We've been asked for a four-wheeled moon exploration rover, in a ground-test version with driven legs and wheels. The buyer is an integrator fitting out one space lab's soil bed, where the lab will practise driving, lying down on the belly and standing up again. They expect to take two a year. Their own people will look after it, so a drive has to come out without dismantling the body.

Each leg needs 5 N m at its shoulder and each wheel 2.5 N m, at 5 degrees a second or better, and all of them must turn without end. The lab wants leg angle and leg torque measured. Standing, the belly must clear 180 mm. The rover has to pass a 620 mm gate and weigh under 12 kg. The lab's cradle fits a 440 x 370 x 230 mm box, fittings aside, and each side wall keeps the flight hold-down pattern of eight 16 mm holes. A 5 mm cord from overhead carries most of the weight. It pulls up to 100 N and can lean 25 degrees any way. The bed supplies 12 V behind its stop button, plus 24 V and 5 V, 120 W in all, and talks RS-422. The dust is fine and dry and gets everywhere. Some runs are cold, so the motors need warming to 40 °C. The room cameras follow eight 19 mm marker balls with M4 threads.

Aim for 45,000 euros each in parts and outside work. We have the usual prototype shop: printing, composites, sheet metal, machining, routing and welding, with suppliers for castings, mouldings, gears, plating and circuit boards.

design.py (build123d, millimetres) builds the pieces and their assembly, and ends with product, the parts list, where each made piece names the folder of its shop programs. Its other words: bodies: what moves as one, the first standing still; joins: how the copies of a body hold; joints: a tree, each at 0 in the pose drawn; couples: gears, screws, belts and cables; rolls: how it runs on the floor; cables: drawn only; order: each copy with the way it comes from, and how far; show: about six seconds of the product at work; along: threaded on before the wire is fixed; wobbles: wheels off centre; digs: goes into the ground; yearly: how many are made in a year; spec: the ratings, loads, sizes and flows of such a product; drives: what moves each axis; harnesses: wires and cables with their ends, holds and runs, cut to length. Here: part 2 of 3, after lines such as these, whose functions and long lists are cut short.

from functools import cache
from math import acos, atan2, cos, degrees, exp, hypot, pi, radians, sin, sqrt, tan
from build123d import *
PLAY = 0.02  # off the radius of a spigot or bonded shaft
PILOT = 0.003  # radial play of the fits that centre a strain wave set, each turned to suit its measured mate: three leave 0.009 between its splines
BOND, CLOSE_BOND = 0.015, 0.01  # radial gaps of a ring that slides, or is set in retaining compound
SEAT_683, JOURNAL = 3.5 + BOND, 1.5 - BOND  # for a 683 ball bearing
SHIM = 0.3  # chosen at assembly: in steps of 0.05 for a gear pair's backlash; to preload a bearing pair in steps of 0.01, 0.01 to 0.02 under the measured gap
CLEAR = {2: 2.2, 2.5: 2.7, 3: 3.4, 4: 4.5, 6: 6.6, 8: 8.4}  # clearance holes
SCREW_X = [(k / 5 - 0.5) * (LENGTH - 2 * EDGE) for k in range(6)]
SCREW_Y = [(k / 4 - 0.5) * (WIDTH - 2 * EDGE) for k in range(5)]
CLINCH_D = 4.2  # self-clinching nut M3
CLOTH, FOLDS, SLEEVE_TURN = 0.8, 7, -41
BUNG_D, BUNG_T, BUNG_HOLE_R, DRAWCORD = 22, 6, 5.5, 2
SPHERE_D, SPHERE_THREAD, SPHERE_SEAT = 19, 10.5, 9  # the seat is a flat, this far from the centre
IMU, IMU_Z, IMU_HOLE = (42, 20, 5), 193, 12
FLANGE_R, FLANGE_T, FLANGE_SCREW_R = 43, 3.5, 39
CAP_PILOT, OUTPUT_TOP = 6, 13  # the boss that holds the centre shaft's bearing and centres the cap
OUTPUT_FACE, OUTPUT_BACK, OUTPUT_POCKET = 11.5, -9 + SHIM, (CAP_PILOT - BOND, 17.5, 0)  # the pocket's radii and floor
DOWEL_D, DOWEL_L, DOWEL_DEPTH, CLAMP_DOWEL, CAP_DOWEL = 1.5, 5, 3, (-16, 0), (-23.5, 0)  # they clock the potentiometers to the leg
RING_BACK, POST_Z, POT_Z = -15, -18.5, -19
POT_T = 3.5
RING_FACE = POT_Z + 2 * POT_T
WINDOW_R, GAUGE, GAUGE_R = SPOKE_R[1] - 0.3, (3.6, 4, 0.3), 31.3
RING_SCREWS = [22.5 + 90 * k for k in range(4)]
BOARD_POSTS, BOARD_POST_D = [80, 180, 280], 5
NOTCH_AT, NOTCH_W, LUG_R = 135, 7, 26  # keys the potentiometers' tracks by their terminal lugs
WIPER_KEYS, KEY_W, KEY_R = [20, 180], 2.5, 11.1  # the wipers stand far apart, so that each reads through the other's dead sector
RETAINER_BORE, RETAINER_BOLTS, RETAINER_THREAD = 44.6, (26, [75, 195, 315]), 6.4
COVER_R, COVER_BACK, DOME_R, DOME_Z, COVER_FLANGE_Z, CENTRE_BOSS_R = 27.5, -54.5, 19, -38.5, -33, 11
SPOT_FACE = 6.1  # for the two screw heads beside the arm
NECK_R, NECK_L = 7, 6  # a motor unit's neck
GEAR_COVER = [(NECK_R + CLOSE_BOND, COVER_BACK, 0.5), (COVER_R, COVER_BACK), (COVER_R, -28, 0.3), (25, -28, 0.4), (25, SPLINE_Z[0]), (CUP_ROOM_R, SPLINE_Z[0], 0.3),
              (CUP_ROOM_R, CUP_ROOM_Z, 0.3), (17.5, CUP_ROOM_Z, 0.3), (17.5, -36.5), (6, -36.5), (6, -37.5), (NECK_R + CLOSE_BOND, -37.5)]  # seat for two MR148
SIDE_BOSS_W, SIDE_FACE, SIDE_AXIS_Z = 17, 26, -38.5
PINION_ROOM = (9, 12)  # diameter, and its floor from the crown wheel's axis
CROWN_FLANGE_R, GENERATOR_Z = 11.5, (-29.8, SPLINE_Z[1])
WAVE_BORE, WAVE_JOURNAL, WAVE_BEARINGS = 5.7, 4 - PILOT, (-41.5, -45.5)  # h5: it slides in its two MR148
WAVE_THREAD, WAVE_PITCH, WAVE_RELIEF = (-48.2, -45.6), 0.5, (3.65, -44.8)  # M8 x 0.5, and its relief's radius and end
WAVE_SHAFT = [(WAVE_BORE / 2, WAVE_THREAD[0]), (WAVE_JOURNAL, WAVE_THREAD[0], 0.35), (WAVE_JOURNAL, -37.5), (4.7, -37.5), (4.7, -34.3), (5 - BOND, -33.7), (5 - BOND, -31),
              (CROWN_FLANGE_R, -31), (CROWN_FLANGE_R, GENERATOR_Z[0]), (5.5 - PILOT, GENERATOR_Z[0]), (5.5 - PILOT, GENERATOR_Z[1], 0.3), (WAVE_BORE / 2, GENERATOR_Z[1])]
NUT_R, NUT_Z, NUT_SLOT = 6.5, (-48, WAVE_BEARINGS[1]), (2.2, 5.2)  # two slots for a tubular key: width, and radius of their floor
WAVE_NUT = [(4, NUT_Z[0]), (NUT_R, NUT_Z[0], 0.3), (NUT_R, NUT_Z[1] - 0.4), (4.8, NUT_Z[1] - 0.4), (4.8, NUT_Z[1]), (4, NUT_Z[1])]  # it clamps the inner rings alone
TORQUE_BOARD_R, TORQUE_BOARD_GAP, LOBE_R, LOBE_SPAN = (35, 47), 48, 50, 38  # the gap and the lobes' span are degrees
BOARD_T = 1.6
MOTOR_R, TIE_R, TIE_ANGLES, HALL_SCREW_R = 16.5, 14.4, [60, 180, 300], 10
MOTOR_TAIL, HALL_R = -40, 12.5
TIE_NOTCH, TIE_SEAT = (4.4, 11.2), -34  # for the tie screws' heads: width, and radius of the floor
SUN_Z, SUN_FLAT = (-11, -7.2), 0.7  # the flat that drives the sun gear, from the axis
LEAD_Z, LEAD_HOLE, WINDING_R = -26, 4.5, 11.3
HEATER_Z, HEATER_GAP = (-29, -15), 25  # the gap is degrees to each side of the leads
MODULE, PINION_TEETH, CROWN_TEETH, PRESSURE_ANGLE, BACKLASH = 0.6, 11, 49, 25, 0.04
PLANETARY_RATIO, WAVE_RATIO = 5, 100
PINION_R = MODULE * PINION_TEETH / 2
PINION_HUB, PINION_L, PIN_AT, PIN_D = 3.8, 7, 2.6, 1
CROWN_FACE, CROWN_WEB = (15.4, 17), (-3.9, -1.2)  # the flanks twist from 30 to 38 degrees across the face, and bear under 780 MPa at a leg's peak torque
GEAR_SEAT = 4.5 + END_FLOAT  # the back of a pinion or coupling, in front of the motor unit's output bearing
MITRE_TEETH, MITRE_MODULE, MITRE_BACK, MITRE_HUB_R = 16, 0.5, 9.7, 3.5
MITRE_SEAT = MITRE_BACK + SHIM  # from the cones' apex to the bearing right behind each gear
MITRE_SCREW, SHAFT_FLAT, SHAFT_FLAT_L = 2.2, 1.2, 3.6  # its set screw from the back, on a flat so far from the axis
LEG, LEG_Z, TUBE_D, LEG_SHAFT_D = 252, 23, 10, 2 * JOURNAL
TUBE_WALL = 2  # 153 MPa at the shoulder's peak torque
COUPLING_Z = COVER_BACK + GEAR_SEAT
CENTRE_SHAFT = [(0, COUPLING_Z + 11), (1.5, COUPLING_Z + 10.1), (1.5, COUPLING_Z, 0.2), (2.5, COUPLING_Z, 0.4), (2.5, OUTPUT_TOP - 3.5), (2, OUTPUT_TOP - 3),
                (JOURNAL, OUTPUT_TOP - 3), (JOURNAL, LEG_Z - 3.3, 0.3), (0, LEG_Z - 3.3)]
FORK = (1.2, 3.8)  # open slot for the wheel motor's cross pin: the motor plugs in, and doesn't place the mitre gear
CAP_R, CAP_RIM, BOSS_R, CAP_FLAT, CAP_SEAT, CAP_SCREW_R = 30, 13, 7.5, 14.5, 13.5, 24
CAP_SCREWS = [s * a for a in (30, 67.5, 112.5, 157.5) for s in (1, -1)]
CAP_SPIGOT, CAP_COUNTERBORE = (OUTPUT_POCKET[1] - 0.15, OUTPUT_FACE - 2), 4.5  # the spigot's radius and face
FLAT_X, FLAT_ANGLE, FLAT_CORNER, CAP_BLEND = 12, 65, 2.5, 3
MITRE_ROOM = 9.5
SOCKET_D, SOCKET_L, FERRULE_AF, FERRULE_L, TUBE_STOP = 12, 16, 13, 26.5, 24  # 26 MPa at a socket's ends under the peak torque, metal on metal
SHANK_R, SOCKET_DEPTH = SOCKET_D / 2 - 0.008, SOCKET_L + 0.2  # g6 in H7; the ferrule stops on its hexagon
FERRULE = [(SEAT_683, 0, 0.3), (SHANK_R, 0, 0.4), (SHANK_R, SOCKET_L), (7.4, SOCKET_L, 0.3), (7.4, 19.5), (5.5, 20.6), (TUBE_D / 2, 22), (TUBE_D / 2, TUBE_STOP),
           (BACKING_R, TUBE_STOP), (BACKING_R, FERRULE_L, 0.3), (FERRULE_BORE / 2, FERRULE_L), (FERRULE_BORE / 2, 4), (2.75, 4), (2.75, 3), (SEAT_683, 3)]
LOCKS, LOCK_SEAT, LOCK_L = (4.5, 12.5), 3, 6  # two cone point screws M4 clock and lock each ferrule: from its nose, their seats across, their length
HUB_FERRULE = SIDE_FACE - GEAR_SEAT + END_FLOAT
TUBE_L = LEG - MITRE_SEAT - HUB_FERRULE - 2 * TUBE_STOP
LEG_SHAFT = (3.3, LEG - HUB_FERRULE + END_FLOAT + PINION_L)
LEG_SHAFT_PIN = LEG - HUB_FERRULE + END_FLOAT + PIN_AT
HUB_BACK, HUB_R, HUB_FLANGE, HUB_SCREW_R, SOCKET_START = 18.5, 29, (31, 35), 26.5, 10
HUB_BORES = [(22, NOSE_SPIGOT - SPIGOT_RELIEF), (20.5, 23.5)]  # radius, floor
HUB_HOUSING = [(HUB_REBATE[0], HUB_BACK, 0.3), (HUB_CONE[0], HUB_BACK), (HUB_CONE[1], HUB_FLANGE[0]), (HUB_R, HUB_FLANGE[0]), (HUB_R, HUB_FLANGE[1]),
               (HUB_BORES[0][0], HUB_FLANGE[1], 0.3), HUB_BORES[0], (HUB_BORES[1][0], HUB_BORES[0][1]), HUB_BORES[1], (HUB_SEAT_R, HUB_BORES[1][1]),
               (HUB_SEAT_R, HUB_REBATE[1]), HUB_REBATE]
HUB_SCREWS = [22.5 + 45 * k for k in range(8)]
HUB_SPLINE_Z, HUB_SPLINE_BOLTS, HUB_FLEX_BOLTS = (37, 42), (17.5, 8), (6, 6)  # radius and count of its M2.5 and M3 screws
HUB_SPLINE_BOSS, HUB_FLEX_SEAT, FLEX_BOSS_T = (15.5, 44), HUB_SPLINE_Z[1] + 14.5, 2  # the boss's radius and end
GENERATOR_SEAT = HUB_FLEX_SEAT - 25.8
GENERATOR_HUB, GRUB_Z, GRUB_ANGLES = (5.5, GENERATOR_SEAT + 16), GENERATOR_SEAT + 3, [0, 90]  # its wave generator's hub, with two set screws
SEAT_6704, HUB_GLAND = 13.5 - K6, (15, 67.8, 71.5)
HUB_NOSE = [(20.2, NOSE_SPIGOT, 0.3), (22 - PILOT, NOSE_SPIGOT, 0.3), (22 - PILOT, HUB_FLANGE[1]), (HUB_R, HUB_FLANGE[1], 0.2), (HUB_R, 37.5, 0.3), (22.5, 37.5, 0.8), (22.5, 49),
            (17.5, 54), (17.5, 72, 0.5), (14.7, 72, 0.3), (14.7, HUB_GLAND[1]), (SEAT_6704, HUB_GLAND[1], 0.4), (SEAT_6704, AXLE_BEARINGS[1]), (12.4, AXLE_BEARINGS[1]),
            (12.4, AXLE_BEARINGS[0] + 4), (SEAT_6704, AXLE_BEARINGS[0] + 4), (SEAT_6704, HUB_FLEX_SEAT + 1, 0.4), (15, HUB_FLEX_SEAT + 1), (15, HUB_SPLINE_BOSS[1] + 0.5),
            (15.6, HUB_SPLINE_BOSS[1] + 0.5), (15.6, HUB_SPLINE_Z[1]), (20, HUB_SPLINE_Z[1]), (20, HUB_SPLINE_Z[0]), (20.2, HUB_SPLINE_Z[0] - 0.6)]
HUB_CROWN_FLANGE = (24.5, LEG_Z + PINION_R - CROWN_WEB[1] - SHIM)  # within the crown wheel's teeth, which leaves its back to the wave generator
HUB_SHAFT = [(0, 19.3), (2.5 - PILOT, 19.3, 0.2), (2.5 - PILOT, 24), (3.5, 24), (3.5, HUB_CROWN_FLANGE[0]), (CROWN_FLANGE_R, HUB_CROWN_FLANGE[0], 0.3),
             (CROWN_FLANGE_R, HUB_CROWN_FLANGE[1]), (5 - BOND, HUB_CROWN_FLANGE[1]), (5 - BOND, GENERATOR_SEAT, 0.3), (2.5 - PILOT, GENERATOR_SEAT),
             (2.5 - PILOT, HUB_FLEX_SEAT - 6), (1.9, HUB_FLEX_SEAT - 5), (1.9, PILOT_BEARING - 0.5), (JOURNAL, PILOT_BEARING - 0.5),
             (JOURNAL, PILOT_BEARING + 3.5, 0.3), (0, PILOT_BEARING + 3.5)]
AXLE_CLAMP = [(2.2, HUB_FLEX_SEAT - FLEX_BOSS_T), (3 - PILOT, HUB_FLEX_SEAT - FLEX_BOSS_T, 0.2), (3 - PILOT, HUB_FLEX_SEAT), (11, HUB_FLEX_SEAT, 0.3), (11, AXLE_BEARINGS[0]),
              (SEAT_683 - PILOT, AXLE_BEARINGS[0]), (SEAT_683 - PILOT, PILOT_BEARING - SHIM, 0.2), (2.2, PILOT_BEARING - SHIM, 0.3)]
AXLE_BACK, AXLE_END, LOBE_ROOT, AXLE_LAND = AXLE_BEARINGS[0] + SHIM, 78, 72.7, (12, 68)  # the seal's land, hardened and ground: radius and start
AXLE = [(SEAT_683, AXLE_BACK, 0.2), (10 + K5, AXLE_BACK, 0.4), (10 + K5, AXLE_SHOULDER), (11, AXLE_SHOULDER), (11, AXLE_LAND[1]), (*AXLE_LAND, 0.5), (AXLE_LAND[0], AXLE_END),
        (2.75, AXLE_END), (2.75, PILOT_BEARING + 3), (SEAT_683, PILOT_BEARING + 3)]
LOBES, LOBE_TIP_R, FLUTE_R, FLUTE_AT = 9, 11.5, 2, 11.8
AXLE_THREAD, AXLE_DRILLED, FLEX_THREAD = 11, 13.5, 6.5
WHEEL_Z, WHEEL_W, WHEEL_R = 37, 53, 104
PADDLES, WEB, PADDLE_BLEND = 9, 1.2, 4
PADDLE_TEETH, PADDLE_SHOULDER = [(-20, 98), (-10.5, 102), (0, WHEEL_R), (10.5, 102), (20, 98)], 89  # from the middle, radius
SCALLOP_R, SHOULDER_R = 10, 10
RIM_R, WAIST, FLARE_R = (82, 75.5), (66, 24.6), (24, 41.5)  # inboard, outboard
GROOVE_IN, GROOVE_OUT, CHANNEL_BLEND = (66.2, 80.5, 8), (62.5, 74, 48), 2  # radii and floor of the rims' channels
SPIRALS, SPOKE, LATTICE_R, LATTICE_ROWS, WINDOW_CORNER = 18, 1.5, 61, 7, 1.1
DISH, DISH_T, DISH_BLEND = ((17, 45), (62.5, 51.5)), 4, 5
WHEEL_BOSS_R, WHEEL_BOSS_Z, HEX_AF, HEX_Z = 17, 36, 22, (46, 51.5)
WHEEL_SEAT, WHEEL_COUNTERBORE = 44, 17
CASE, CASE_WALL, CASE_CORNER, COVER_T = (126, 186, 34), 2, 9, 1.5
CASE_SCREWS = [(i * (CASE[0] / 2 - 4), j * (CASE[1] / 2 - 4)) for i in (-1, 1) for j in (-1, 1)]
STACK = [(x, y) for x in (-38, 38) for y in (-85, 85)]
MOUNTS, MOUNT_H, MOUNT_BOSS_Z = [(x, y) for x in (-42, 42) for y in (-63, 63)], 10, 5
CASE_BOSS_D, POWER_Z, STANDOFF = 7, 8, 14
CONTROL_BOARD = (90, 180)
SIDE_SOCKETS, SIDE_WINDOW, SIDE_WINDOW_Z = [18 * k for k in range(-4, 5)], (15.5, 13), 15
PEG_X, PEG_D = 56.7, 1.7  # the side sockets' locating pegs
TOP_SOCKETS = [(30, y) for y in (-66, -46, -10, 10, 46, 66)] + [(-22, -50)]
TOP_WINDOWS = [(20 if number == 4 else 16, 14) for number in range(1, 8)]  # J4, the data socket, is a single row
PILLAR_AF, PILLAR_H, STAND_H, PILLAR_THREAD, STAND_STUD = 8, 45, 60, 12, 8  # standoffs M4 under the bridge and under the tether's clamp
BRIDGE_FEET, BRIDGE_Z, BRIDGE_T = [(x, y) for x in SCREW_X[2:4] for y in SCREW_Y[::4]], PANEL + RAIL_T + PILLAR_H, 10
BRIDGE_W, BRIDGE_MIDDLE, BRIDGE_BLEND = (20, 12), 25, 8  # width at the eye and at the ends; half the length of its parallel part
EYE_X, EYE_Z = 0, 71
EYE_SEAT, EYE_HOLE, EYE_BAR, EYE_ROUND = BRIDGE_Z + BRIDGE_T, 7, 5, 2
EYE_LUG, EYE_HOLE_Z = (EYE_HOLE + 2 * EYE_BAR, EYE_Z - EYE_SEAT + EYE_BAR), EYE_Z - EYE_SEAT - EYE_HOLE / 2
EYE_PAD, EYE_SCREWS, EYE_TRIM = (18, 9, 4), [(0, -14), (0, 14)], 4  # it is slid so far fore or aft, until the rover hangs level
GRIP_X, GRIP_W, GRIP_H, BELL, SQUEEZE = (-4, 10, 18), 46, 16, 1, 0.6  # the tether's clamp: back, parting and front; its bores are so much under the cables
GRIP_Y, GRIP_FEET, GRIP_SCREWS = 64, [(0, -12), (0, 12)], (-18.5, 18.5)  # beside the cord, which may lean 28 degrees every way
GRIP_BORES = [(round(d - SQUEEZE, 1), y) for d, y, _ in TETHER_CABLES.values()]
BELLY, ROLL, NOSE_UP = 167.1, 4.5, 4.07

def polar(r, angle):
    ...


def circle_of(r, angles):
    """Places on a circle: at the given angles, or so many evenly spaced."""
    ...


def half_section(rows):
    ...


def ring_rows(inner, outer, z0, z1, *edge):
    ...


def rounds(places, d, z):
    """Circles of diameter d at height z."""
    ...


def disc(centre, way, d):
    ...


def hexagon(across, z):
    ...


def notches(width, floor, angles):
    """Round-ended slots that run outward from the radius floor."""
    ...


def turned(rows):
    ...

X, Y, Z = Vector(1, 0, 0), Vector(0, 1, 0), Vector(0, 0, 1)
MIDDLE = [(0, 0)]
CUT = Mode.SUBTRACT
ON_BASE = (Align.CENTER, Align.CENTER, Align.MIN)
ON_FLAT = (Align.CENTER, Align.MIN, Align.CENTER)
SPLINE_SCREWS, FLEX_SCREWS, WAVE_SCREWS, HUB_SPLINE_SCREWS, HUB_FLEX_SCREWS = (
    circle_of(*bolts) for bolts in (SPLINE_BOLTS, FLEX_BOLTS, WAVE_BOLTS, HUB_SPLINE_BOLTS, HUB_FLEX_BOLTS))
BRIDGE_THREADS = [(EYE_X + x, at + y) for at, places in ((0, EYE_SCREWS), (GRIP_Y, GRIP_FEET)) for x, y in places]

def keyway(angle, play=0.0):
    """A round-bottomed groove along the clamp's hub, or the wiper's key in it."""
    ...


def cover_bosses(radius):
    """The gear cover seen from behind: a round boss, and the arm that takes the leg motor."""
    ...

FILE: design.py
def make_gear_cover():
    with BuildPart() as cover:
        revolve(half_section(GEAR_COVER), Axis.Z)
        for radius, level in ((CENTRE_BOSS_R, DOME_Z), (DOME_R, COVER_FLANGE_Z)):
            with BuildSketch(Plane.XY.offset(COVER_BACK)):
                Circle(COVER_R + 5)
                add(cover_bosses(radius), mode=CUT)
            extrude(amount=level - COVER_BACK, mode=CUT)
        extrude(rounds(SPLINE_SCREWS, CLEAR[3], 0), COVER_BACK, mode=CUT)
        extrude(rounds(SPLINE_SCREWS[::5], SPOT_FACE, COVER_FLANGE_Z), COVER_BACK, mode=CUT)
        mouth = (SIDE_FACE, 0, SIDE_AXIS_Z)
        extrude(disc(mouth, X, 50), 5, mode=CUT)
        extrude(disc(mouth, -X, 2 * NECK_R), NECK_L + 0.5, mode=CUT)
        extrude(disc(mouth, -X, 2 * NECK_R + 0.6), 0.4, taper=45, mode=CUT)
        extrude(disc(mouth, -X, PINION_ROOM[0]), SIDE_FACE - PINION_ROOM[1], mode=CUT)
        extrude(rounds([(SIDE_FACE - NECK_L / 2, 0)], 3, COVER_BACK), SIDE_AXIS_Z - COVER_BACK, mode=CUT)  # set screws
        extrude(disc((0, 0, COVER_BACK + NECK_L / 2), -X, 3), CENTRE_BOSS_R, mode=CUT)
    return cover.part


def make_wave_shaft():
    with BuildPart() as shaft:
        revolve(half_section(WAVE_SHAFT), Axis.Z)
        revolve(half_section(ring_rows(WAVE_RELIEF[0], CROWN_FLANGE_R, WAVE_THREAD[1], WAVE_RELIEF[1])), Axis.Z, mode=CUT)
        extrude(rounds(WAVE_SCREWS, CLEAR[3], 0), COVER_BACK, mode=CUT)
    return shaft.part


def make_wave_nut():
    with BuildPart() as nut:
        revolve(half_section(WAVE_NUT), Axis.Z)
        extrude(notches(*NUT_SLOT, [0, 180]), COVER_BACK, dir=Z, mode=CUT)
    return nut.part


def make_centre_shaft():
    with BuildPart() as shaft:
        revolve(half_section(CENTRE_SHAFT), Axis.Z)
        with Locations((0, 0, COUPLING_Z)):
            Box(FORK[0], 6, FORK[1], align=ON_BASE, mode=CUT)
            Box(FORK[0] + 0.1, 6, FORK[0] + 0.1, rotation=(0, 45, 0), mode=CUT)  # lead-in
        with Locations((0, SHAFT_FLAT, LEG_Z - MITRE_BACK + MITRE_SCREW)):
            Box(3, 1, SHAFT_FLAT_L, align=ON_FLAT, mode=CUT)
    return shaft.part


def make_torque_board():
    with BuildPart() as board:
        with BuildSketch() as plan:
            with BuildLine():
                end, lobe = TORQUE_BOARD_GAP, TORQUE_BOARD_GAP + LOBE_SPAN
                ThreePointArc(*circle_of(TORQUE_BOARD_R[0], [end, 180, -end]))
                ThreePointArc(*circle_of(TORQUE_BOARD_R[1], [lobe + 10, 180, -lobe - 10]))
                for s in (-1, 1):
                    Line(polar(TORQUE_BOARD_R[0], s * end), polar(LOBE_R, s * end))
                    ThreePointArc(*circle_of(LOBE_R, [s * end, s * (end + lobe) / 2, s * lobe]))
                    Line(polar(LOBE_R, s * lobe), polar(TORQUE_BOARD_R[1], s * (lobe + 10)))
            make_face()
            fillet(plan.vertices(), 1.5)
        extrude(amount=BOARD_T, dir=Z)
        extrude(rounds(circle_of(FLANGE_SCREW_R, BOARD_POSTS), CLEAR[2], 0), BOARD_T, mode=CUT)
    return board.part


# ---------------------------------------------------------------- leg and hub
def cap_slope():
    """The cap's cone runs from its rim onto the ball at its tip, at this angle."""
    return 90 + degrees(atan2(LEG_Z - CAP_RIM, CAP_R) - acos(BOSS_R / hypot(CAP_R, LEG_Z - CAP_RIM)))


def cap_flats():
    """Spanner room to both sides of the leg's socket."""
    run, rise = polar(CAP_R, FLAT_ANGLE)
    end, far = MITRE_SEAT + SOCKET_L, CAP_R + 8
    half = [(end, BOSS_R), (FLAT_X, BOSS_R), (FLAT_X + run, BOSS_R + rise), (far, BOSS_R + rise)]
    with BuildSketch(Plane.XY.offset(CAP_FLAT)) as plan:
        Polygon(*[(x, -y) for x, y in half], *half[::-1], align=None)
        fillet(plan.vertices().group_by(Axis.X)[0], FLAT_CORNER)
    return plan.sketch


def socket_section(x, foot):
    """A leg socket across: round about the leg's axis, and straight from there to the height foot."""
    crown = LEG_Z + (BOSS_R if foot < LEG_Z else -BOSS_R)
    with BuildSketch(Plane.YZ.offset(x)) as section:
        with BuildLine():
            ThreePointArc((-BOSS_R, LEG_Z), (0, crown), (BOSS_R, LEG_Z))
            Polyline((BOSS_R, LEG_Z), (BOSS_R, foot), (-BOSS_R, foot), (-BOSS_R, LEG_Z))
        make_face()
    return section.sketch


def blend_section(angle):
    """The blend between the cap's cone and its socket, at that angle about the leg's axis: what a ball that touches both leaves standing."""
    (up, across), (rise, run), reach = polar(1, angle), polar(1, cap_slope()), BOSS_R + CAP_BLEND
    r = (1 - up * rise) / run
    x = sqrt(r**2 - across**2)
    ball, from_socket, from_cone = Vector(x, across, up) * reach + Z * LEG_Z, Vector(0, across, up), Vector(x * run / r, across * run / r, rise)
    first, middle, last = (ball - way.normalized() * (CAP_BLEND + PLAY) for way in (from_socket, from_socket + from_cone, from_cone))
    return Face(Wire([Edge.make_three_point_arc(first, middle, last), *Wire.make_polygon([last, middle - (from_socket + from_cone) * 0.8, first], close=False).edges()]))


def make_leg_cap():
    tip_r = BOSS_R + 0.01
    run, rise = polar(tip_r, 90 - cap_slope())
    mouth = (MITRE_SEAT + SOCKET_L, 0, LEG_Z)
    with BuildPart() as cap:
        with BuildSketch(Plane.XZ.rotated((0, 0, 180))):
            with BuildLine():
                Polyline((0, LEG_Z + tip_r), (0, OUTPUT_FACE), (CAP_R, OUTPUT_FACE), (CAP_R, CAP_RIM), (run, LEG_Z + rise))
                RadiusArc((0, LEG_Z + tip_r), (run, LEG_Z + rise), tip_r)
            make_face()
        revolve(axis=Axis.Z)
        extrude(socket_section(0, CAP_FLAT), mouth[0], dir=X)
        for side in (-1, 1):
            loft([blend_section(side * angle) for angle in range(36, 97, 6)])
        extrude(cap_flats(), LEG_Z, dir=Z, mode=CUT)
        revolve(half_section([(CAP_PILOT, OUTPUT_FACE), (CAP_PILOT, CAP_SPIGOT[1], 0.3), (*CAP_SPIGOT, 0.3), (CAP_SPIGOT[0], OUTPUT_FACE)]), Axis.Z)
        extrude(rounds(MIDDLE, 2 * CAP_PILOT, 0), OUTPUT_TOP + 0.5, mode=CUT)
        extrude(rounds(MIDDLE, MITRE_ROOM + 0.5, 0), LEG_Z, mode=CUT)
        extrude(disc(mouth, -X, MITRE_ROOM), mouth[0], mode=CUT)
        extrude(disc(mouth, -X, SOCKET_D), SOCKET_DEPTH, mode=CUT)
        extrude(disc(mouth, -X, SOCKET_D + 0.6), 0.4, taper=45, mode=CUT)
        extrude(rounds([(MITRE_SEAT + x, 0) for x in LOCKS], 4, 0), LEG_Z, mode=CUT)
        extrude(rounds([CAP_DOWEL], DOWEL_D, OUTPUT_FACE), DOWEL_DEPTH, mode=CUT)
        extrude(rounds(circle_of(CAP_SCREW_R, CAP_SCREWS), CLEAR[2], 0), CAP_SEAT, mode=CUT)
        extrude(rounds(circle_of(CAP_SCREW_R, CAP_SCREWS), CAP_COUNTERBORE, CAP_SEAT), 10, mode=CUT)
    return cap.part


def make_ferrule():
    with BuildPart() as ferrule:
        revolve(half_section(FERRULE), Axis.Z)
        with BuildSketch():
            RegularPolygon(FERRULE_AF / 2, 6, major_radius=False, rotation=30)
        extrude(amount=FERRULE_L, mode=Mode.INTERSECT)
        with Locations(*[Plane((SOCKET_D / 2, 0, z), z_dir=-X) for z in LOCKS]):
            Cone(LOCK_SEAT, 0, LOCK_SEAT, mode=CUT)
    return ferrule.part


def make_leg_tube():
    with BuildPart() as tube:
        extrude(disc((0, 0, 0), X, TUBE_D), TUBE_L)
        extrude(disc((0, 0, 0), X, TUBE_D - 2 * TUBE_WALL), TUBE_L, mode=CUT)
    return tube.part


def make_leg_shaft():
    with BuildPart() as shaft:
        extrude(disc((LEG_SHAFT[0], 0, 0), X, LEG_SHAFT_D), LEG_SHAFT[1] - LEG_SHAFT[0])
        extrude(disc((LEG_SHAFT_PIN, 0, 0), Y, PIN_D), LEG_SHAFT_D, both=True, mode=CUT)
        with Locations((MITRE_BACK - MITRE_SCREW, SHAFT_FLAT)):
            Box(SHAFT_FLAT_L, 1, 3, align=ON_FLAT, mode=CUT)
    return shaft.part


def make_hub_housing():
    mouth = (HUB_FERRULE + SOCKET_L, 0, LEG_Z)
    with BuildPart() as housing:
        extrude(socket_section(SOCKET_START, HUB_FLANGE[1]), mouth[0] - SOCKET_START, dir=X)
        for r, floor in HUB_BORES:
            extrude(rounds(MIDDLE, 2 * r, floor), HUB_FLANGE[1] - floor, mode=CUT)
        revolve(half_section(HUB_HOUSING).rotate(Axis.Z, 180), Axis.Z)
        extrude(disc(mouth, -X, SOCKET_D), SOCKET_DEPTH, mode=CUT)
        extrude(disc(mouth, -X, SOCKET_D + 0.6), 0.4, taper=45, mode=CUT)
        extrude(disc(mouth, -X, PINION_ROOM[0]), mouth[0] - PINION_ROOM[1], mode=CUT)
        extrude(rounds([(HUB_FERRULE + x, 0) for x in LOCKS], 4, LEG_Z), HUB_FLANGE[1] - LEG_Z, mode=CUT)
        extrude(rounds(circle_of(HUB_SCREW_R, HUB_SCREWS), 2, HUB_FLANGE[0]), 4, mode=CUT)
    return housing.part


def make_hub_nose():
    with BuildPart() as nose:
        revolve(half_section(HUB_NOSE), Axis.Z)
        revolve(half_section(ring_rows(0, *HUB_GLAND)), Axis.Z, mode=CUT)
        extrude(rounds(circle_of(HUB_SCREW_R, HUB_SCREWS), CLEAR[2], HUB_FLANGE[1]), 4, mode=CUT)
        extrude(rounds(HUB_SPLINE_SCREWS, 2.5, HUB_SPLINE_Z[1]), 6, mode=CUT)
    return nose.part


def make_hub_shaft():
    with BuildPart() as shaft:
        revolve(half_section(HUB_SHAFT), Axis.Z)
        extrude(rounds(MIDDLE, 3, HUB_SHAFT[0][1]), 7, mode=CUT)
        extrude(rounds(WAVE_SCREWS, 3, 0), HUB_CROWN_FLANGE[1], mode=CUT)
    return shaft.part


def make_axle_clamp():
    with BuildPart() as clamp:
        revolve(half_section(AXLE_CLAMP), Axis.Z)
        extrude(rounds(HUB_FLEX_SCREWS, CLEAR[3], 0), AXLE_END, mode=CUT)
    return clamp.part


def lobes(grow=0.0):
    """The spline between axle and wheel."""
    with BuildSketch() as spline:
        Circle(LOBE_TIP_R + grow)
        with PolarLocations(FLUTE_AT, LOBES):
            Circle(FLUTE_R - grow, mode=CUT)
        fillet(spline.vertices(), 1.1 + grow)
    return spline.sketch

def make_axle():
    with BuildPart() as axle:
        revolve(half_section(AXLE), Axis.Z)
        with BuildSketch(Plane.XY.offset(LOBE_ROOT)):
            Circle(2 * LOBE_TIP_R)
            add(lobes(-2 * PLAY), mode=CUT)
        extrude(amount=AXLE_END - LOBE_ROOT, mode=CUT)
        extrude(rounds(MIDDLE, 8, AXLE_END), -AXLE_THREAD, mode=CUT)
        extrude(rounds(MIDDLE, 6.8, AXLE_END), -AXLE_DRILLED, mode=CUT)
        extrude(rounds(HUB_FLEX_SCREWS, 3, AXLE_BACK), FLEX_THREAD, mode=CUT)
    return axle.part


# ---------------------------------------------------------------- wheel
def flare(side, r=None, z=None, inside=0.0):
    """The point of the drum's inboard (0) or outboard (1) flare at a radius or a height, so far inside the metal."""
    centre, radius = WAIST[0] + FLARE_R[side], FLARE_R[side] + inside
    if z is None:
        return r, WAIST[1] + (2 * side - 1) * sqrt(radius**2 - (centre - r) ** 2)
    return centre - sqrt(radius**2 - (z - WAIST[1]) ** 2), z


def dish(r):
    """The height of the lattice's outer face."""
    (r0, z0), (r1, z1) = DISH
    return z0 + (r - r0) * (z1 - z0) / (r1 - r0)


def wheel_section():
    """Radius and height of the wheel through a paddle."""
    teeth = [(r, WHEEL_W / 2 + z) for z, r in PADDLE_TEETH]
    bore, foot = WAIST[0] - WEB, WHEEL_BOSS_R
    blends = [(bore, dish(bore) - DISH_T), (foot, dish(foot) - DISH_T), (foot, dish(foot))]
    with BuildSketch() as section:
        with BuildLine():
            RadiusArc((PADDLE_SHOULDER, 0), teeth[0], -SHOULDER_R)
            for tooth, following in zip(teeth, teeth[1:]):
                RadiusArc(tooth, following, SCALLOP_R)
            RadiusArc(teeth[-1], (PADDLE_SHOULDER, WHEEL_W), -SHOULDER_R)
            Polyline((PADDLE_SHOULDER, WHEEL_W), (73, WHEEL_W), blends[2], (foot - 2, HEX_Z[0]), (0, HEX_Z[0]), (0, WHEEL_BOSS_Z),
                     (foot, WHEEL_BOSS_Z), blends[1], blends[0], (bore, 0), (PADDLE_SHOULDER, 0))
        make_face()
        fillet([section.vertices().sort_by_distance(p)[0] for p in blends], DISH_BLEND)
    return section.sketch


def tread_section():
    """The room outside the drum."""
    edges = [flare(side, r=RIM_R[side]) for side in (0, 1)]
    with BuildSketch() as section:
        with BuildLine():
            RadiusArc(edges[0], WAIST, FLARE_R[0])
            RadiusArc(WAIST, edges[1], FLARE_R[1])
            Polyline(edges[1], (RIM_R[1], WHEEL_W + 8), (WHEEL_R + 20, WHEEL_W + 8), (WHEEL_R + 20, -8), (RIM_R[0], -8), edges[0])
        make_face()
        fillet([section.vertices().sort_by_distance(p)[0] for p in edges], 1)
    return section.sketch


def channel_section(side):
    """The channel in the inboard (0) or outboard (1) rim."""
    inner, outer, floor = (GROOVE_IN, GROOVE_OUT)[side]
    mouth = (-1, WHEEL_W + 1)[side]
    low, high = flare(side, z=floor, inside=WEB), flare(side, r=outer, inside=WEB)
    with BuildSketch() as section:
        with BuildLine():
            Polyline(high, (outer, mouth), (inner, mouth), (inner, floor), low)
            RadiusArc(low, high, (2 * side - 1) * (FLARE_R[side] + WEB))
        make_face()
        fillet(section.vertices().sort_by_distance(low)[0], CHANNEL_BLEND)
    return section.sketch


def bay(section, count):
    """A section turned through the room between two of so many ribs, centred on the x axis."""
    half = 180 / count
    apex = WEB / 2 / sin(radians(half))
    run, rise = polar(2 * WHEEL_R, half)
    with BuildPart() as room:
        revolve((Plane.XZ * section).rotate(Axis.Z, -half), Axis.Z, 2 * half)
        with BuildSketch():
            Polygon((apex, 0), (apex + run, -rise), (apex + run, rise), align=None)
        extrude(amount=2 * WHEEL_W, both=True, mode=Mode.INTERSECT)
    return room.part


def lattice_windows():
    """One window of each row between the spokes, which are spirals that cross at right angles."""
    step = pi / SPIRALS
    with BuildSketch() as windows:
        for row in range(LATTICE_ROWS):
            def rim(out, across):
                middle = LATTICE_R * exp(-row * step)
                reach = step - SPOKE / sqrt(2) / (middle * exp(out * step))
                return polar(middle * exp(out * reach), degrees(across * reach + (1 - row % 2) * step))

            with BuildLine():
                for out, across in ((1, 1), (-1, 1), (-1, -1), (1, -1)):
                    ThreePointArc(rim(out, 0), rim(out / 2, across / 2), rim(0, across))
            make_face()
        Circle(LATTICE_R - 1, mode=Mode.INTERSECT)
        fillet(windows.vertices(), WINDOW_CORNER)
    return windows.sketch


def make_wheel():
    with BuildPart() as tread:
        add(bay(tread_section(), PADDLES))
        roots = [e for e in tread.edges() if abs(e.center().Y) > 10 and hypot(e.center().X, e.center().Y) < RIM_R[0] + 0.1]
        fillet(roots, PADDLE_BLEND)
    with BuildPart() as wheel:
        revolve(Plane.XZ * wheel_section(), Axis.Z)
        with BuildSketch(Plane.XY.offset(HEX_Z[0])):
            RegularPolygon(HEX_AF / 2, 6, major_radius=False)
        extrude(amount=HEX_Z[1] - HEX_Z[0])
        for room, count in ((tread.part, PADDLES), (bay(channel_section(0), PADDLES), PADDLES), (bay(channel_section(1), SPIRALS), SPIRALS)):
            with PolarLocations(0, count, 180 / count):
                add(room, mode=CUT)
        windows = lattice_windows()
        with BuildSketch():
            with PolarLocations(0, SPIRALS):
                add(windows)
        extrude(amount=WHEEL_W, dir=Z, mode=CUT)
        extrude(lobes(), AXLE_END - WHEEL_Z, dir=Z, mode=CUT)
        extrude(rounds(MIDDLE, CLEAR[8], 0), WHEEL_W, mode=CUT)
        extrude(rounds(MIDDLE, WHEEL_COUNTERBORE, WHEEL_SEAT), WHEEL_W, mode=CUT)
    return wheel.part


# ---------------------------------------------------------------- electronics box and lifting bridge
def case_room(inset=0.0):
    with BuildSketch() as room:
        Rectangle(CASE[0] - 2 * (CASE_WALL + inset), CASE[1] - 2 * (CASE_WALL + inset))
        chamfer(room.vertices(), CASE_CORNER)
        fillet(room.vertices(), 5.5 - inset)
    return room.sketch


def case_pads():
    """Ledges on the end walls that carry the boards."""
    with BuildSketch() as pads:
        for x, y in STACK:
            with Locations((x, y * 1.05)):
                SlotCenterToCenter(0.1 * abs(y), CASE_BOSS_D, rotation=90)
    return pads.sketch


def case_floor():
    with BuildSketch() as floor:
        add(case_room())
        add(case_pads(), mode=CUT)
        fillet([v for v in floor.vertices() if abs(v.Y) > CASE[1] / 2 - CASE_WALL - 0.01 and abs(abs(v.X) - STACK[-1][0]) < 4], 5.5)
    return floor.sketch


def make_electronics_case():
    with BuildPart() as case:
        with BuildSketch():
            RectangleRounded(*CASE[:2], 3)
        extrude(amount=CASE[2])
        extrude(Pos(0, 0, POWER_Z) * case_room(), CASE[2], dir=Z, mode=CUT)
        extrude(Pos(0, 0, CASE_WALL) * case_floor(), POWER_Z, dir=Z, mode=CUT)
        extrude(rounds(MOUNTS, CASE_BOSS_D, 0), MOUNT_BOSS_Z)
        extrude(rounds(MOUNTS + STACK, 3, 0), POWER_Z, mode=CUT)
        extrude(rounds(CASE_SCREWS, 3, CASE[2]), -6, mode=CUT)
        with BuildSketch(Plane.YZ.offset(CASE[0] / 2)):
            with Locations(*[(y, SIDE_WINDOW_Z) for y in SIDE_SOCKETS]):
                RectangleRounded(*SIDE_WINDOW, 1.6)
        extrude(amount=-CASE_WALL - 0.5, mode=CUT)
    return case.part


def make_electronics_cover():
    with BuildPart() as cover:
        with BuildSketch():
            RectangleRounded(*CASE[:2], 3)
            for place, window in zip(TOP_SOCKETS, TOP_WINDOWS):
                with Locations(place):
                    RectangleRounded(*window, 2, mode=CUT)
        extrude(amount=COVER_T)
        extrude(rounds(CASE_SCREWS, CLEAR[3], 0), COVER_T, mode=CUT)
    return cover.part


def make_power_board():
    with BuildPart() as board:
        extrude(case_room(1), BOARD_T, dir=Z)
        extrude(rounds([(PEG_X, y + s * (5 if y else 1.25)) for y in SIDE_SOCKETS for s in (-1, 1)], PEG_D, 0), BOARD_T, mode=CUT)
        extrude(rounds(STACK, 3.2, 0), BOARD_T, mode=CUT)
    return board.part


def make_control_board():
    with BuildPart() as board:
        with BuildSketch():
            RectangleRounded(*CONTROL_BOARD, 3)
        extrude(amount=BOARD_T)
        extrude(rounds(STACK, 3.2, 0), BOARD_T, mode=CUT)
    return board.part


def make_lifting_bridge():
    """A flat beam over the electronics box, with a crossbar on two pillars at each end."""
    half = [(BRIDGE_W[1] / 2, SCREW_Y[0]), (BRIDGE_W[0] / 2, -BRIDGE_MIDDLE), (BRIDGE_W[0] / 2, BRIDGE_MIDDLE), (BRIDGE_W[1] / 2, SCREW_Y[-1])]
    with BuildPart() as bridge:
        with BuildSketch() as plan:
            Polygon(*[(EYE_X + s * x, s * y) for s in (1, -1) for x, y in half], align=None)
            with Locations(*[(0, y) for y in SCREW_Y[::4]]):
                SlotCenterToCenter(SCREW_X[3] - SCREW_X[2], BRIDGE_W[1])
            fillet([v for v in plan.vertices() if abs(v.X) < BRIDGE_W[0] and abs(v.Y) > 2 * BRIDGE_MIDDLE], BRIDGE_BLEND)
        extrude(amount=BRIDGE_T)
        extrude(rounds(BRIDGE_FEET, CLEAR[4], 0), BRIDGE_T, mode=CUT)
        extrude(rounds(BRIDGE_THREADS, 4, 0), BRIDGE_T, mode=CUT)
    return bridge.part


def eye_base():
    with BuildSketch() as base:
        Rectangle(EYE_BAR, 2 * EYE_SCREWS[1][1])
        with Locations(*EYE_SCREWS):
            Rectangle(*EYE_PAD[:2])
        fillet(base.vertices(), 3)
    return base.sketch


def eye_slots():
    with BuildSketch() as slots:
        with Locations(*EYE_SCREWS):
            SlotCenterToCenter(2 * EYE_TRIM, CLEAR[4])
    return slots.sketch


def make_lifting_eye():
    """A lug between two slotted pads; the cord is spliced round its rounded bar."""
    with BuildPart() as eye:
        Box(EYE_BAR, *EYE_LUG, align=ON_BASE)
        fillet(eye.edges().filter_by(Axis.Y).group_by(Axis.Z)[-1], EYE_ROUND)
        extrude(eye_base(), EYE_PAD[2], dir=Z)
        extrude(disc((0, 0, EYE_HOLE_Z), X, EYE_HOLE), EYE_BAR, both=True, mode=CUT)
        fillet([edge for edge in eye.edges() if edge.is_closed], EYE_ROUND)
        extrude(eye_slots(), EYE_PAD[2], dir=Z, mode=CUT)
    return eye.part


def tether_jaw(back, front, screw_hole):
    """One half of the tether's clamp, with a bell-mouthed groove for each cable."""
    with BuildPart() as jaw:
        with Locations(((back + front) / 2, 0)):
            Box(front - back, GRIP_W, GRIP_H, align=ON_BASE)
        for d, y in GRIP_BORES:
            r = d / 2
            bore = half_section([(0, 0), (r + BELL, 0), (r, BELL), (r, GRIP_H - BELL), (r + BELL, GRIP_H), (0, GRIP_H)])
            revolve(Pos(GRIP_X[1], y) * bore, Axis((GRIP_X[1], y, 0), Z), mode=CUT)
        extrude([disc((back, y, GRIP_H / 2), X, screw_hole) for y in GRIP_SCREWS], front - back, mode=CUT)
    return jaw.part


def make_tether_block():
    with BuildPart() as block:
        add(tether_jaw(*GRIP_X[:2], 4))
        extrude(rounds(GRIP_FEET, CLEAR[4], 0), GRIP_H, mode=CUT)
    return block.part


def make_tether_clamp():
    return tether_jaw(*GRIP_X[1:], CLEAR[4])


# ---------------------------------------------------------------- bought parts
CAP_HEADS = {2: (3.8, 1.5), 2.5: (4.5, 2), 3: (5.5, 2.5), 4: (7, 3), 8: (13, 6)}  # ISO 4762: head, key
BEARINGS = {"683": (3, 4.3, 7, 3, 0.4), "F605": (5, 8.2, 14, 5, 3.5), "MR148": (8, 9.9, 14, 4, 2), "6704": (20, 22.3, 27, 4, 6),
            "6708": (40, 43.4, 50, 6, 23)}  # bore, inner ring, outside, width, grams


def screw(rows, key, depth):
    with BuildPart() as piece:
        revolve(half_section(rows), Axis.Z)
        extrude(hexagon(key, rows[-1][1]), -depth, mode=CUT)
    return piece.part


def make_cap_screw(d, length):
    head, key = CAP_HEADS[d]
    return screw([(0, -length), (d / 2, -length, 0.12 * d), (d / 2, 0), (head / 2, 0), (head / 2, d, 0.1 * d), (0, d)], key, 0.55 * d)


def make_countersunk_screw(d, length):
    return screw([(0, -length), (d / 2, -length, 0.1 * d), (d / 2, -0.62 * d), (1.12 * d, 0), (0, 0)], 0.6 * d, 0.44 * d)


def make_button_screw(d, length):
    return screw([(0, -length), (d / 2, -length, 0.12 * d), (d / 2, 0), (0.95 * d, 0), (0.95 * d, 0.08 * d), (0.75 * d, 0.35 * d), (0.42 * d, 0.55 * d), (0, 0.55 * d)], 0.65 * d, 0.33 * d)


def make_set_screw(d, length):
    return screw([(0, -length), (d / 2, -length, 0.12 * d), (d / 2, 0), (0, 0)], d / 2, 1.5)


def make_cone_screw(d, length):
    return screw([(0, -length), (d / 8, -length), (d / 2, 3 * d / 8 - length), (d / 2, 0), (0, 0)], d / 2, 1.5)


def make_drawcord():
    with BuildPart() as loop:
        Torus((BUNG_D + DRAWCORD) / 2 + CLOTH - 0.04, DRAWCORD / 2)
    return loop.part


def make_washer(bore, outside, thick):
    return turned(ring_rows(bore / 2, outside / 2, 0, thick))


def make_nut(d, across, height):
    with BuildPart() as nut:
        extrude(hexagon(across, 0), height)
        revolve(half_section([(d / 2, 0), (0.6 * across, 0, 0.1 * across + 0.05), (0.6 * across, height, 0.1 * across + 0.05), (d / 2, height)]), Axis.Z, mode=Mode.INTERSECT)
    return nut.part


def make_clinch_nut():
    return turned([(1.5, -0.9), (CLINCH_D / 2, -0.9), (CLINCH_D / 2, 0), (3.15, 0), (3.15, 1.5), (1.5, 1.5)])


def make_pin(d, length):
    """A coiled spring pin, a little wider than its drilled hole."""
    return turned([(0.2 * d, 0), (d / 2 + 0.035, 0, d / 8), (d / 2 + 0.035, length, d / 8), (0.2 * d, length)])


def raceway(r, width):
    return [(r - depth, width / 2 + z) for z, depth in ((-0.5, 0), (-0.4, 0.25), (0.4, 0.25), (0.5, 0))]


def make_inner_ring(size):
    bore, ring, _, width, _ = BEARINGS[size]
    return turned([(bore / 2, 0, 0.15), (ring / 2, 0), *raceway(ring / 2, width), (ring / 2, width), (bore / 2, width, 0.15)])


def make_outer_ring(size):
    """With its balls, and its shields or seals."""
    bore, ring, outside, width, _ = BEARINGS[size]
    inner, race = ring / 2 + 0.02, (outside - ring + bore) / 2
    return turned([(inner, 0.3), (race, 0.3), (race, 0), (outside / 2, 0, 0.15), (outside / 2, width, 0.15), (race, width), (race, width - 0.3),
                   (inner, width - 0.3), *raceway(inner, width)[::-1]])


def make_flanged_ring():
    with BuildPart() as ring:
        add(make_outer_ring("F605"))
        revolve(half_section(ring_rows(6.5, 8, 0, 1)), Axis.Z)
    return ring.part


def make_lip_seal(shaft, gland):
    """As fitted, with its lips squeezed."""
    a, b = shaft / 2, gland / 2 + 0.035
    return turned([(a + 0.3, 0), (b, 0, 0.3), (b, 3.5, 0.2), (b - 0.7, 3.5), (b - 0.7, 1), (a + 1, 1), (a + 0.7, 3.5), (a + 0.2, 3.5), (a - 0.02, 3)])


def make_stator():
    """Its leads lie in the step behind the laminations."""
    return turned([(8, -28.5), (WINDING_R, -28.5, 1), (WINDING_R, -23.5), (12.5 - PLAY, -23.5), (12.5 - PLAY, -17.5, 0.3), (7.7, -17.5), (7.7, -27.5), (8, -27.5)])


def make_rotor():
    return turned(ring_rows(5.8, 7.4, -25.8, -19.5, 0.2))


def make_hall_magnet():
    return turned(ring_rows(1.5 + PLAY, 5, -37.5, -34.5, 0.2))


def make_sun_gear():
    """Ordered with a flatted bore."""
    with BuildPart() as sun:
        revolve(half_section([(0, SUN_Z[0]), (2.4, SUN_Z[0], 0.2), (2.4, SUN_Z[1], 0.2), (0, SUN_Z[1])]), Axis.Z)
        with BuildSketch():
            Circle(1)
            split(bisect_by=Plane.YZ.offset(SUN_FLAT + 2 * BOND), keep=Keep.BOTTOM)
        extrude(amount=SUN_Z[0], dir=Z, mode=CUT)
    return sun.part


def make_ring_gear():
    return turned(ring_rows(9.6, 12 - PLAY, -11, -7, 0.2))


def make_planet_carrier():
    with BuildPart() as carrier:
        revolve(half_section([(0, -6.8), (9, -6.8), (9, -5), (2.1, -5), (2.1, -1.5), (JOURNAL, -1.5), (JOURNAL, GEAR_SEAT + PINION_L, 0.3), (0, GEAR_SEAT + PINION_L)]), Axis.Z)
        extrude(rounds(circle_of(6, 3), 2, -11.2), 4.4)
        extrude(rounds(circle_of(7, [60, 180, 300]), 3, -11.2), 4.4)
        extrude(rounds(circle_of(6, 3), 7.1, -10.9), 3.8)
        revolve(half_section(ring_rows(3, 9, -12, -11.2)), Axis.Z)
        extrude(disc((0, 0, GEAR_SEAT + PIN_AT), Y, PIN_D), 2, both=True, mode=CUT)
    return carrier.part


def make_grommet():
    r = LEAD_HOLE / 2 + 0.12
    return turned([(1.85, -3.5), (r, -3.5, 0.2), (r, 0), (3, 0), (3, 0.5), (1.85, 0.5)])


def make_heater():
    with BuildPart() as foil:
        revolve(half_section(ring_rows(MOTOR_R + PLAY, MOTOR_R + 0.3, *HEATER_Z)).rotate(Axis.Z, HEATER_GAP), Axis.Z, 360 - 2 * HEATER_GAP)
    return foil.part


def make_circular_spline(bore, outside, z, screws, d):
    with BuildPart() as spline:
        revolve(half_section(ring_rows(bore, outside - PILOT, *z, 0.2)), Axis.Z)
        extrude(rounds(screws, CLEAR[d], z[0]), z[1] - z[0], mode=CUT)
    return spline.part


def make_hub_spline():
    with BuildPart() as spline:
        add(make_circular_spline(14.3, 20, HUB_SPLINE_Z, HUB_SPLINE_SCREWS, 2.5))
        revolve(half_section(ring_rows(14.3, HUB_SPLINE_BOSS[0], HUB_SPLINE_Z[1] - 1, HUB_SPLINE_BOSS[1])), Axis.Z)
    return spline.part


def make_flexspline(bore, boss, cup, face, rim, screws, d):
    """A thin cup from its boss's face to its toothed rim."""
    inward = -1 if rim < face else 1
    floor, back = face + FLEX_BOSS_T * inward, face + 1.6 * inward
    with BuildPart() as spline:
        revolve(half_section([(bore, face, 0.2), (boss, face), (boss, back), (cup, back, 0.4), (cup, rim), (cup - 0.5, rim), (cup - 0.5, floor), (bore, floor)]), Axis.Z)
        extrude(rounds(screws, CLEAR[d], face), FLEX_BOSS_T * inward, mode=CUT)
    return spline.part


def wave_generator(bore, outside, z0, z1):
    return turned([(bore, z0, 0.2), (outside - 4, z0), (outside - 4, z0 + 0.6), (outside - 1, z0 + 0.6), (outside - 1, z0), (outside, z0), (outside, z1, 0.3), (bore, z1, 0.2)])


def make_shoulder_generator():
    with BuildPart() as generator:
        add(wave_generator(5.5, 17.2, *GENERATOR_Z))
        extrude(rounds(WAVE_SCREWS, 3, 0), GENERATOR_Z[0], mode=CUT)
    return generator.part


def make_hub_generator():
    with BuildPart() as generator:
        add(wave_generator(2.5, 13.6, *HUB_SPLINE_Z))
        revolve(half_section(ring_rows(2.5, GENERATOR_HUB[0], GENERATOR_SEAT, GENERATOR_HUB[1], 0.3)), Axis.Z)
        for angle in GRUB_ANGLES:
            extrude(disc((0, 0, GRUB_Z), polar(1, angle), 3), GENERATOR_HUB[0] + 1, mode=CUT)
    return generator.part


def make_mitre_gear():
    """Its back is z = 0, its cones' apex MITRE_BACK above."""
    cone = MITRE_TEETH * MITRE_MODULE / sqrt(2)
    flank = [(0.45, -0.7), (0.33, 0), (0.12, 0.45)]  # half thickness, height over the pitch cone
    outline = flank + [(-t, h) for t, h in flank[::-1]]
    with BuildPart() as tooth:
        loft([Face(Wire.make_polygon([(f * (cone + h) / sqrt(2), f * t, MITRE_BACK - f * (cone - h) / sqrt(2)) for t, h in outline])) for f in (1, 0.72)])
    with BuildPart() as gear:
        revolve(half_section([(1.5, 0, 0.2), (MITRE_HUB_R, 0, 0.3), (MITRE_HUB_R, 4.7), (3.6, 4.8), (3.6, 5.2), (2.5, 6.6), (1.5, 6.6)]), Axis.Z)
        with PolarLocations(0, MITRE_TEETH, 90 / MITRE_TEETH):
            add(tooth.part)
        extrude(disc((0, 0, MITRE_SCREW), Y, 3), 4, mode=CUT)
    return gear.part


def make_pot_track():
    with BuildPart() as track:
        revolve(half_section([(14.5, 0), (24 - PLAY, 0, 0.3), (24 - PLAY, POT_T), (19.6, POT_T), (19.6, 0.9), (14.5, 0.9)]), Axis.Z)
        with PolarLocations(LUG_R - 2, 1, NOTCH_AT):
            Box(4, NOTCH_W - 2 * PLAY, POT_T, align=ON_BASE)
    return track.part


def make_pot_wiper():
    with BuildPart() as wiper:
        revolve(half_section([(11.5, 0), (14.4, 0), (14.4, 1), (19.5, 1), (19.5, 3), (14, 3), (14, POT_T), (11.5, POT_T, 0.2)]), Axis.Z)
        extrude(keyway(0, PLAY), POT_T - 0.5, dir=Z)
    return wiper.part


def make_block(*size):
    with BuildPart() as block:
        Box(*size, align=ON_BASE)
    return block.part


def make_inertial_sensor():
    with BuildPart() as sensor:
        Box(*IMU, align=ON_BASE)
        fillet(sensor.edges().filter_by(Axis.Z), 2)
    return sensor.part


def make_marker_sphere():
    with BuildPart() as sphere:
        with Locations((0, 0, SPHERE_SEAT)):
            Sphere(SPHERE_D / 2)
        split(bisect_by=Plane.XY)
        extrude(rounds(MIDDLE, 4, 0), SPHERE_THREAD, mode=CUT)
    return sphere.part


def make_rubber_mount():
    return turned([(1.5, 0), (5, 0), (5, 1), (4.3, MOUNT_H / 2), (5, MOUNT_H - 1), (5, MOUNT_H), (1.5, MOUNT_H), (1.5, MOUNT_H + 5, 0.3), (0, MOUNT_H + 5), (0, 5), (1.5, 5)])


def make_standoff():
    with BuildPart() as standoff:
        extrude(hexagon(5, 0), STANDOFF)
        extrude(rounds(MIDDLE, 3, 0), -6)
        extrude(rounds(MIDDLE, 3, STANDOFF), -6, mode=CUT)
    return standoff.part


def make_pillar(height, stud=0):
    """Tapped M4 at the top; below it has a stud, or is tapped likewise."""
    with BuildPart() as pillar:
        extrude(hexagon(PILLAR_AF, 0), height)
        extrude(rounds(MIDDLE, 4, height), -PILLAR_THREAD, mode=CUT)
        extrude(rounds(MIDDLE, 4, 0), -stud or PILLAR_THREAD, mode=Mode.ADD if stud else CUT)
    return pillar.part


def make_tie_mount():
    with BuildPart() as mount:
        Box(19, 19, 1.2, align=ON_BASE)
        Box(9, 6, 4.4, align=ON_BASE)
        with Locations((0, 0, 1.2)):
            Box(4.5, 6, 1.8, align=ON_BASE, mode=CUT)
    return mount.part


# ---------------------------------------------------------------- places, bodies, joins and order
BODY = Pos(0, 0, BELLY) * Rot(ROLL, NOSE_UP, 0)
PLACES, BODIES, JOINS, JOINTS, COUPLES, DRIVES, ORDER = {}, {"body": []}, [], [], [], [], []
CROWN_RATIO = CROWN_TEETH / PINION_TEETH


def point(frame, *at):
    return [round(v, 3) for v in (frame * Pos(*at)).position]


def heading(frame, way):
    return [round(v, 6) for v in ((frame * Pos(way)).position - frame.position).normalized()]


def seat(at, up, across=None):
    """A place at a point, with its z axis along up."""
    return Plane(origin=at, x_dir=across, z_dir=up).location


class Bench:
    """A sub-assembly. It records where each copy lies, the body that it moves with, and the way it is put in."""

    def __init__(self, name, frame, body="body"):
        self.name, self.frame, self.body, self.steps = name, frame, body, []

    def copy(self, piece, place=Pos(), body=None, **joins):
        PLACES.setdefault(piece, []).append(self.frame * place)
        name = f"{piece}-{len(PLACES[piece])}"
        BODIES.setdefault(body or self.body, []).append(name)
        JOINS.extend([name, other, how] for how, other in joins.items())
        return name

    def step(self, names, way=None, travel=40):
        self.steps.append({"put": names, **({"from": heading(self.frame, way), "travel": travel} if way is not None else {})})
        return names

    def put(self, piece, way=None, place=Pos(), body=None, travel=40, **joins):
        return self.step([self.copy(piece, place, body, **joins)], way, travel)[0]

    def fasten(self, piece, points, way, body=None, travel=30, **joins):
        """Screws, washers or nuts that come from way and bear on the points; glue on a screw is thread locker."""
        return self.step([self.copy(piece, seat(p, way), body, **joins) for p in points], way, travel)

    def bearing(self, size, place, way, inner_body, outer_body=None, shaft=None, housing=None, travel=40):
        """The inner ring is pressed on the shaft, and the outer one set in the housing with removable retaining compound."""
        inner = self.copy(f"Bearing {size} inner", place, inner_body, **({"press": shaft} if shaft else {}))
        outer = self.copy(f"Bearing {size} outer", place, outer_body, **({"glue": housing} if housing else {}))
        return self.step([inner, outer], way, travel)

    def pressed_bearing(self, size, z, way, inner_body, housing, shaft=None):
        """Pressed into the housing, and gives its inner ring. If the shaft is there already, a flat sleeve pushes both rings at once, which spares the balls."""
        inner, outer = self.bearing(size, Pos(0, 0, z), way, inner_body, shaft=shaft)
        join("press", housing, outer)
        return inner

    def pin(self, place, body, *through):
        """The cross pin of a gear or coupling that lies at place."""
        join("press", self.put("Cross pin", Vector(heading(place, Y)), place * seat((0, -2.5, PIN_AT), Y), body, 8), *through)

    def mitre_gear(self, place, body):
        """A mitre gear on the shim that sets its mesh, against the bearing whose face lies at place."""
        way = Vector(heading(place, Z))
        self.put("Mitre shim", way, place, body)
        name = self.put("Mitre gear", way, place * Pos(0, 0, SHIM), body)
        self.fasten("Set screw M3x3", [point(place, 0, SHAFT_FLAT + 3, SHIM + MITRE_SCREW)], Vector(heading(place, Y)), body, glue=name)
        return name

    def crown(self, height, screw, tapped, way):
        """A crown wheel on its shim, teeth down and pitch plane at that height; both come from way, and are screwed to the copy tapped."""
        back, front = (height - z for z in CROWN_WEB)
        self.put("Crown shim", way, Pos(0, 0, front - SHIM if way == Z else back))
        name = self.put("Crown wheel", way, seat((0, 0, height), -Z, X))
        self.fasten(screw, at_height(WAVE_SCREWS, back if way == Z else front), way, glue=tapped)
        return name

    def take(self, group, way=None, travel=60):
        ORDER.append({"group": group.name, "steps": group.steps})
        self.step(["@" + group.name], way, travel)


def join(how, copy, *others):
    JOINS.extend([other, copy, how] for other in others)


def at_height(places, z):
    return [(x, y, z) for x, y in places]


def hinge(moves, on, frame, way=Z, name=None, **more):
    JOINTS.append({"name": name or moves, "type": "hinge", "on": on, "moves": moves, "at": point(frame), "axis": heading(frame, way), **more})


def gear(follows, drive, ratio, *between, **more):
    COUPLES.append({"follows": follows, "drive": drive, "ratio": ratio, "between": list(between), **more})


def motor_unit(name, frame, output):
    """A brushless motor with its Hall board, heater and planetary stage; the carrier moves with the body output."""
    unit, rotor = Bench(name, frame), name + " rotor"
    spindle = Bench(rotor, frame, rotor)
    shaft = spindle.put("Rotor shaft")
    unit.rotor = spindle.put("Rotor", -Z, glue=shaft)
    front = spindle.bearing("683", Pos(0, 0, -16.5), Z, rotor, "body", shaft)[1]
    sun = spindle.put("Sun gear", Z, glue=shaft)
    rear = spindle.bearing("683", Pos(0, 0, -32.5), -Z, rotor, "body", shaft)[1]

    neck = unit.put("Gear housing")
    rings = [unit.bearing("683", Pos(0, 0, z), -Z, output, housing=neck)[0] for z in (1.5, -1.5)]
    unit.carrier = unit.put("Planet carrier", -Z, body=output)
    join("glue", unit.carrier, *rings)
    unit.put("Ring gear", -Z, glue=neck)
    unit.housing = unit.put("Motor housing", -Z, glue=front)
    unit.stator = unit.put("Stator", -Z, glue=unit.housing)
    unit.heater = unit.put("Heater", -Z, glue=unit.housing)
    unit.put("Grommet", X, seat((MOTOR_R, 0, LEAD_Z), X), press=unit.housing)
    unit.take(spindle, -Z)
    unit.put("Motor cap", -Z, glue=rear)
    unit.fasten("Screw M2x25", at_height(circle_of(TIE_R, TIE_ANGLES), TIE_SEAT), -Z)
    unit.put("Hall magnet", -Z, body=rotor, glue=shaft)
    unit.board = unit.put("Hall board", -Z, Pos(0, 0, MOTOR_TAIL - BOARD_T))
    # Timing: the shaft is spun on the bench, and the board turned in the cap's rim until H1's edges meet the zeros of the back-EMF from U to W;
    # screwed tight, all six edges of H1, H2 and H3 must lie within 15 electrical degrees of their zeros
    unit.fasten("Washer M2", at_height(circle_of(HALL_SCREW_R, [90, 270]), MOTOR_TAIL - BOARD_T), -Z)
    unit.timed = unit.fasten("Screw M2x6", at_height(circle_of(HALL_SCREW_R, [90, 270]), MOTOR_TAIL - BOARD_T - 0.3), -Z)[0]
    hinge(rotor, "body", frame * Pos(0, 0, -23))
    gear(rotor, output, PLANETARY_RATIO, sun, unit.carrier, unit=True)
    return unit


def shoulder_module(corner, frame, swing):
    """All that is built on the shoulder housing; swing turns what belongs to the leg."""
    leg, wave, pinion, centre = (f"{corner} {n}" for n in ("leg", "wave shaft", "pinion", "centre shaft"))
    module = Bench(corner + " module", frame)
    housing = module.put("Shoulder housing")
    outboard = module.pressed_bearing("6708", -2, Z, leg, housing)
    output = module.put("Shoulder output", Z, swing, leg, press=outboard)  # a tube through the empty inboard seat backs the inner ring
    module.pressed_bearing("6708", -9, -Z, leg, housing, output)  # housing and output lie on a stepped anvil
    module.bearing("683", Pos(0, 0, OUTPUT_TOP - 3), Z, centre, leg, housing=output)
    module.put("Dowel 1.5x5", -Z, swing * Pos(*CLAMP_DOWEL, OUTPUT_BACK + DOWEL_DEPTH - DOWEL_L), leg, press=output)
    module.put("Output shim", -Z, swing * Pos(0, 0, OUTPUT_BACK - SHIM), leg)
    module.put("Output clamp", -Z, swing, leg)
    sensor = Bench(corner + " torque sensor", frame)
    ring = sensor.put("Torque ring")
    module.gauges = sensor.step([sensor.copy("Strain gauge", seat((0, s * GAUGE_R, RING_BACK), -Z, s * Y), glue=ring) for s in (1, -1)], -Z)
    module.pots = [sensor.step([sensor.copy("Potentiometer track", Pos(0, 0, z)), sensor.copy("Potentiometer wiper", swing * Pos(0, 0, z) * Rot(0, 0, key), leg)], Z)[0]
                   for z, key in zip((POT_Z, POT_Z + POT_T), WIPER_KEYS)][::-1]
    sensor.put("Track retainer", Z, Pos(0, 0, RING_FACE))
    sensor.fasten("Screw M2x6", at_height(circle_of(*RETAINER_BOLTS), RING_FACE + SHIM), Z)
    module.take(sensor, -Z)
    module.fasten("Screw M2.5x10", at_height(circle_of(FLANGE_SCREW_R, RING_SCREWS), RING_BACK), -Z)
    module.board = module.put("Torque board", -Z, seat((0, 0, POST_Z), -Z, X))
    module.fasten("Screw M2x6", at_height(circle_of(FLANGE_SCREW_R, BOARD_POSTS), POST_Z - BOARD_T), -Z)
    flexspline = module.put("Shoulder flexspline", -Z, swing, leg)
    module.fasten("Screw M3x20", [point(swing, x, y, POT_Z - 2) for x, y in FLEX_SCREWS], -Z, leg)
    module.put("Shoulder circular spline", -Z)  # turned against a dial gauge, both splines run within 0.02

    back = Bench(corner + " gear cover", frame)
    module.cover = cover = back.put("Gear cover")
    for z in WAVE_BEARINGS:
        back.bearing("MR148", Pos(0, 0, z), -Z, wave, housing=cover)
    spindle = Bench(wave, frame, wave)
    shaft = spindle.put("Wave shaft")
    generator = spindle.put("Shoulder wave generator", Z)
    crown = spindle.crown(SIDE_AXIS_Z + PINION_R, "Button screw M3x8", generator, -Z)
    back.take(spindle, Z)
    back.put("Wave nut", -Z, body=wave, glue=shaft)
    side = seat((SIDE_FACE, 0, SIDE_AXIS_Z), -X, -Z)
    module.leg_motor = motor = motor_unit(corner + " leg motor", frame * side, pinion)
    place = seat((0, 0, GEAR_SEAT), Z, -X)
    teeth = motor.put("Pinion", Z, place, pinion)
    motor.pin(place, pinion, teeth, motor.carrier)
    back.take(motor, X)
    back.fasten("Set screw M3x6", [(SIDE_FACE - NECK_L / 2, 0, SIDE_AXIS_Z - NECK_R + PLAY - 6)], -Z, glue=cover)
    # The mesh is tried here, in the open cover. With its nut off, the wave shaft slides out by hand for another shim, lapped between the steps; the nut is locked last
    module.take(back, -Z)
    module.fasten("Screw M3x12", at_height(SPLINE_SCREWS, COVER_FLANGE_Z), -Z)

    module.put("Centre shaft", -Z, swing, centre, 90)
    module.mitre = module.mitre_gear(swing * Pos(0, 0, OUTPUT_TOP), centre)
    module.wheel_motor = motor = motor_unit(corner + " wheel motor", frame * Pos(0, 0, COVER_BACK), centre)
    PLACES["Planet carrier"][-1] *= swing
    motor.pin(Pos(0, 0, GEAR_SEAT) * swing, centre, motor.carrier)
    module.take(motor, -Z)
    module.fasten("Set screw M3x4", [(PLAY - CENTRE_BOSS_R, 0, COVER_BACK + NECK_L / 2)], -X, glue=cover)

    hinge(leg, "body", frame, name=corner + " shoulder")
    hinge(wave, "body", frame * Pos(0, 0, -41.5))
    hinge(pinion, "body", frame * side)
    hinge(centre, leg, frame * Pos(0, 0, -2.5))
    gear(wave, corner + " shoulder", -WAVE_RATIO, generator, flexspline, unit=True)
    gear(pinion, wave, CROWN_RATIO, teeth, crown)
    return module
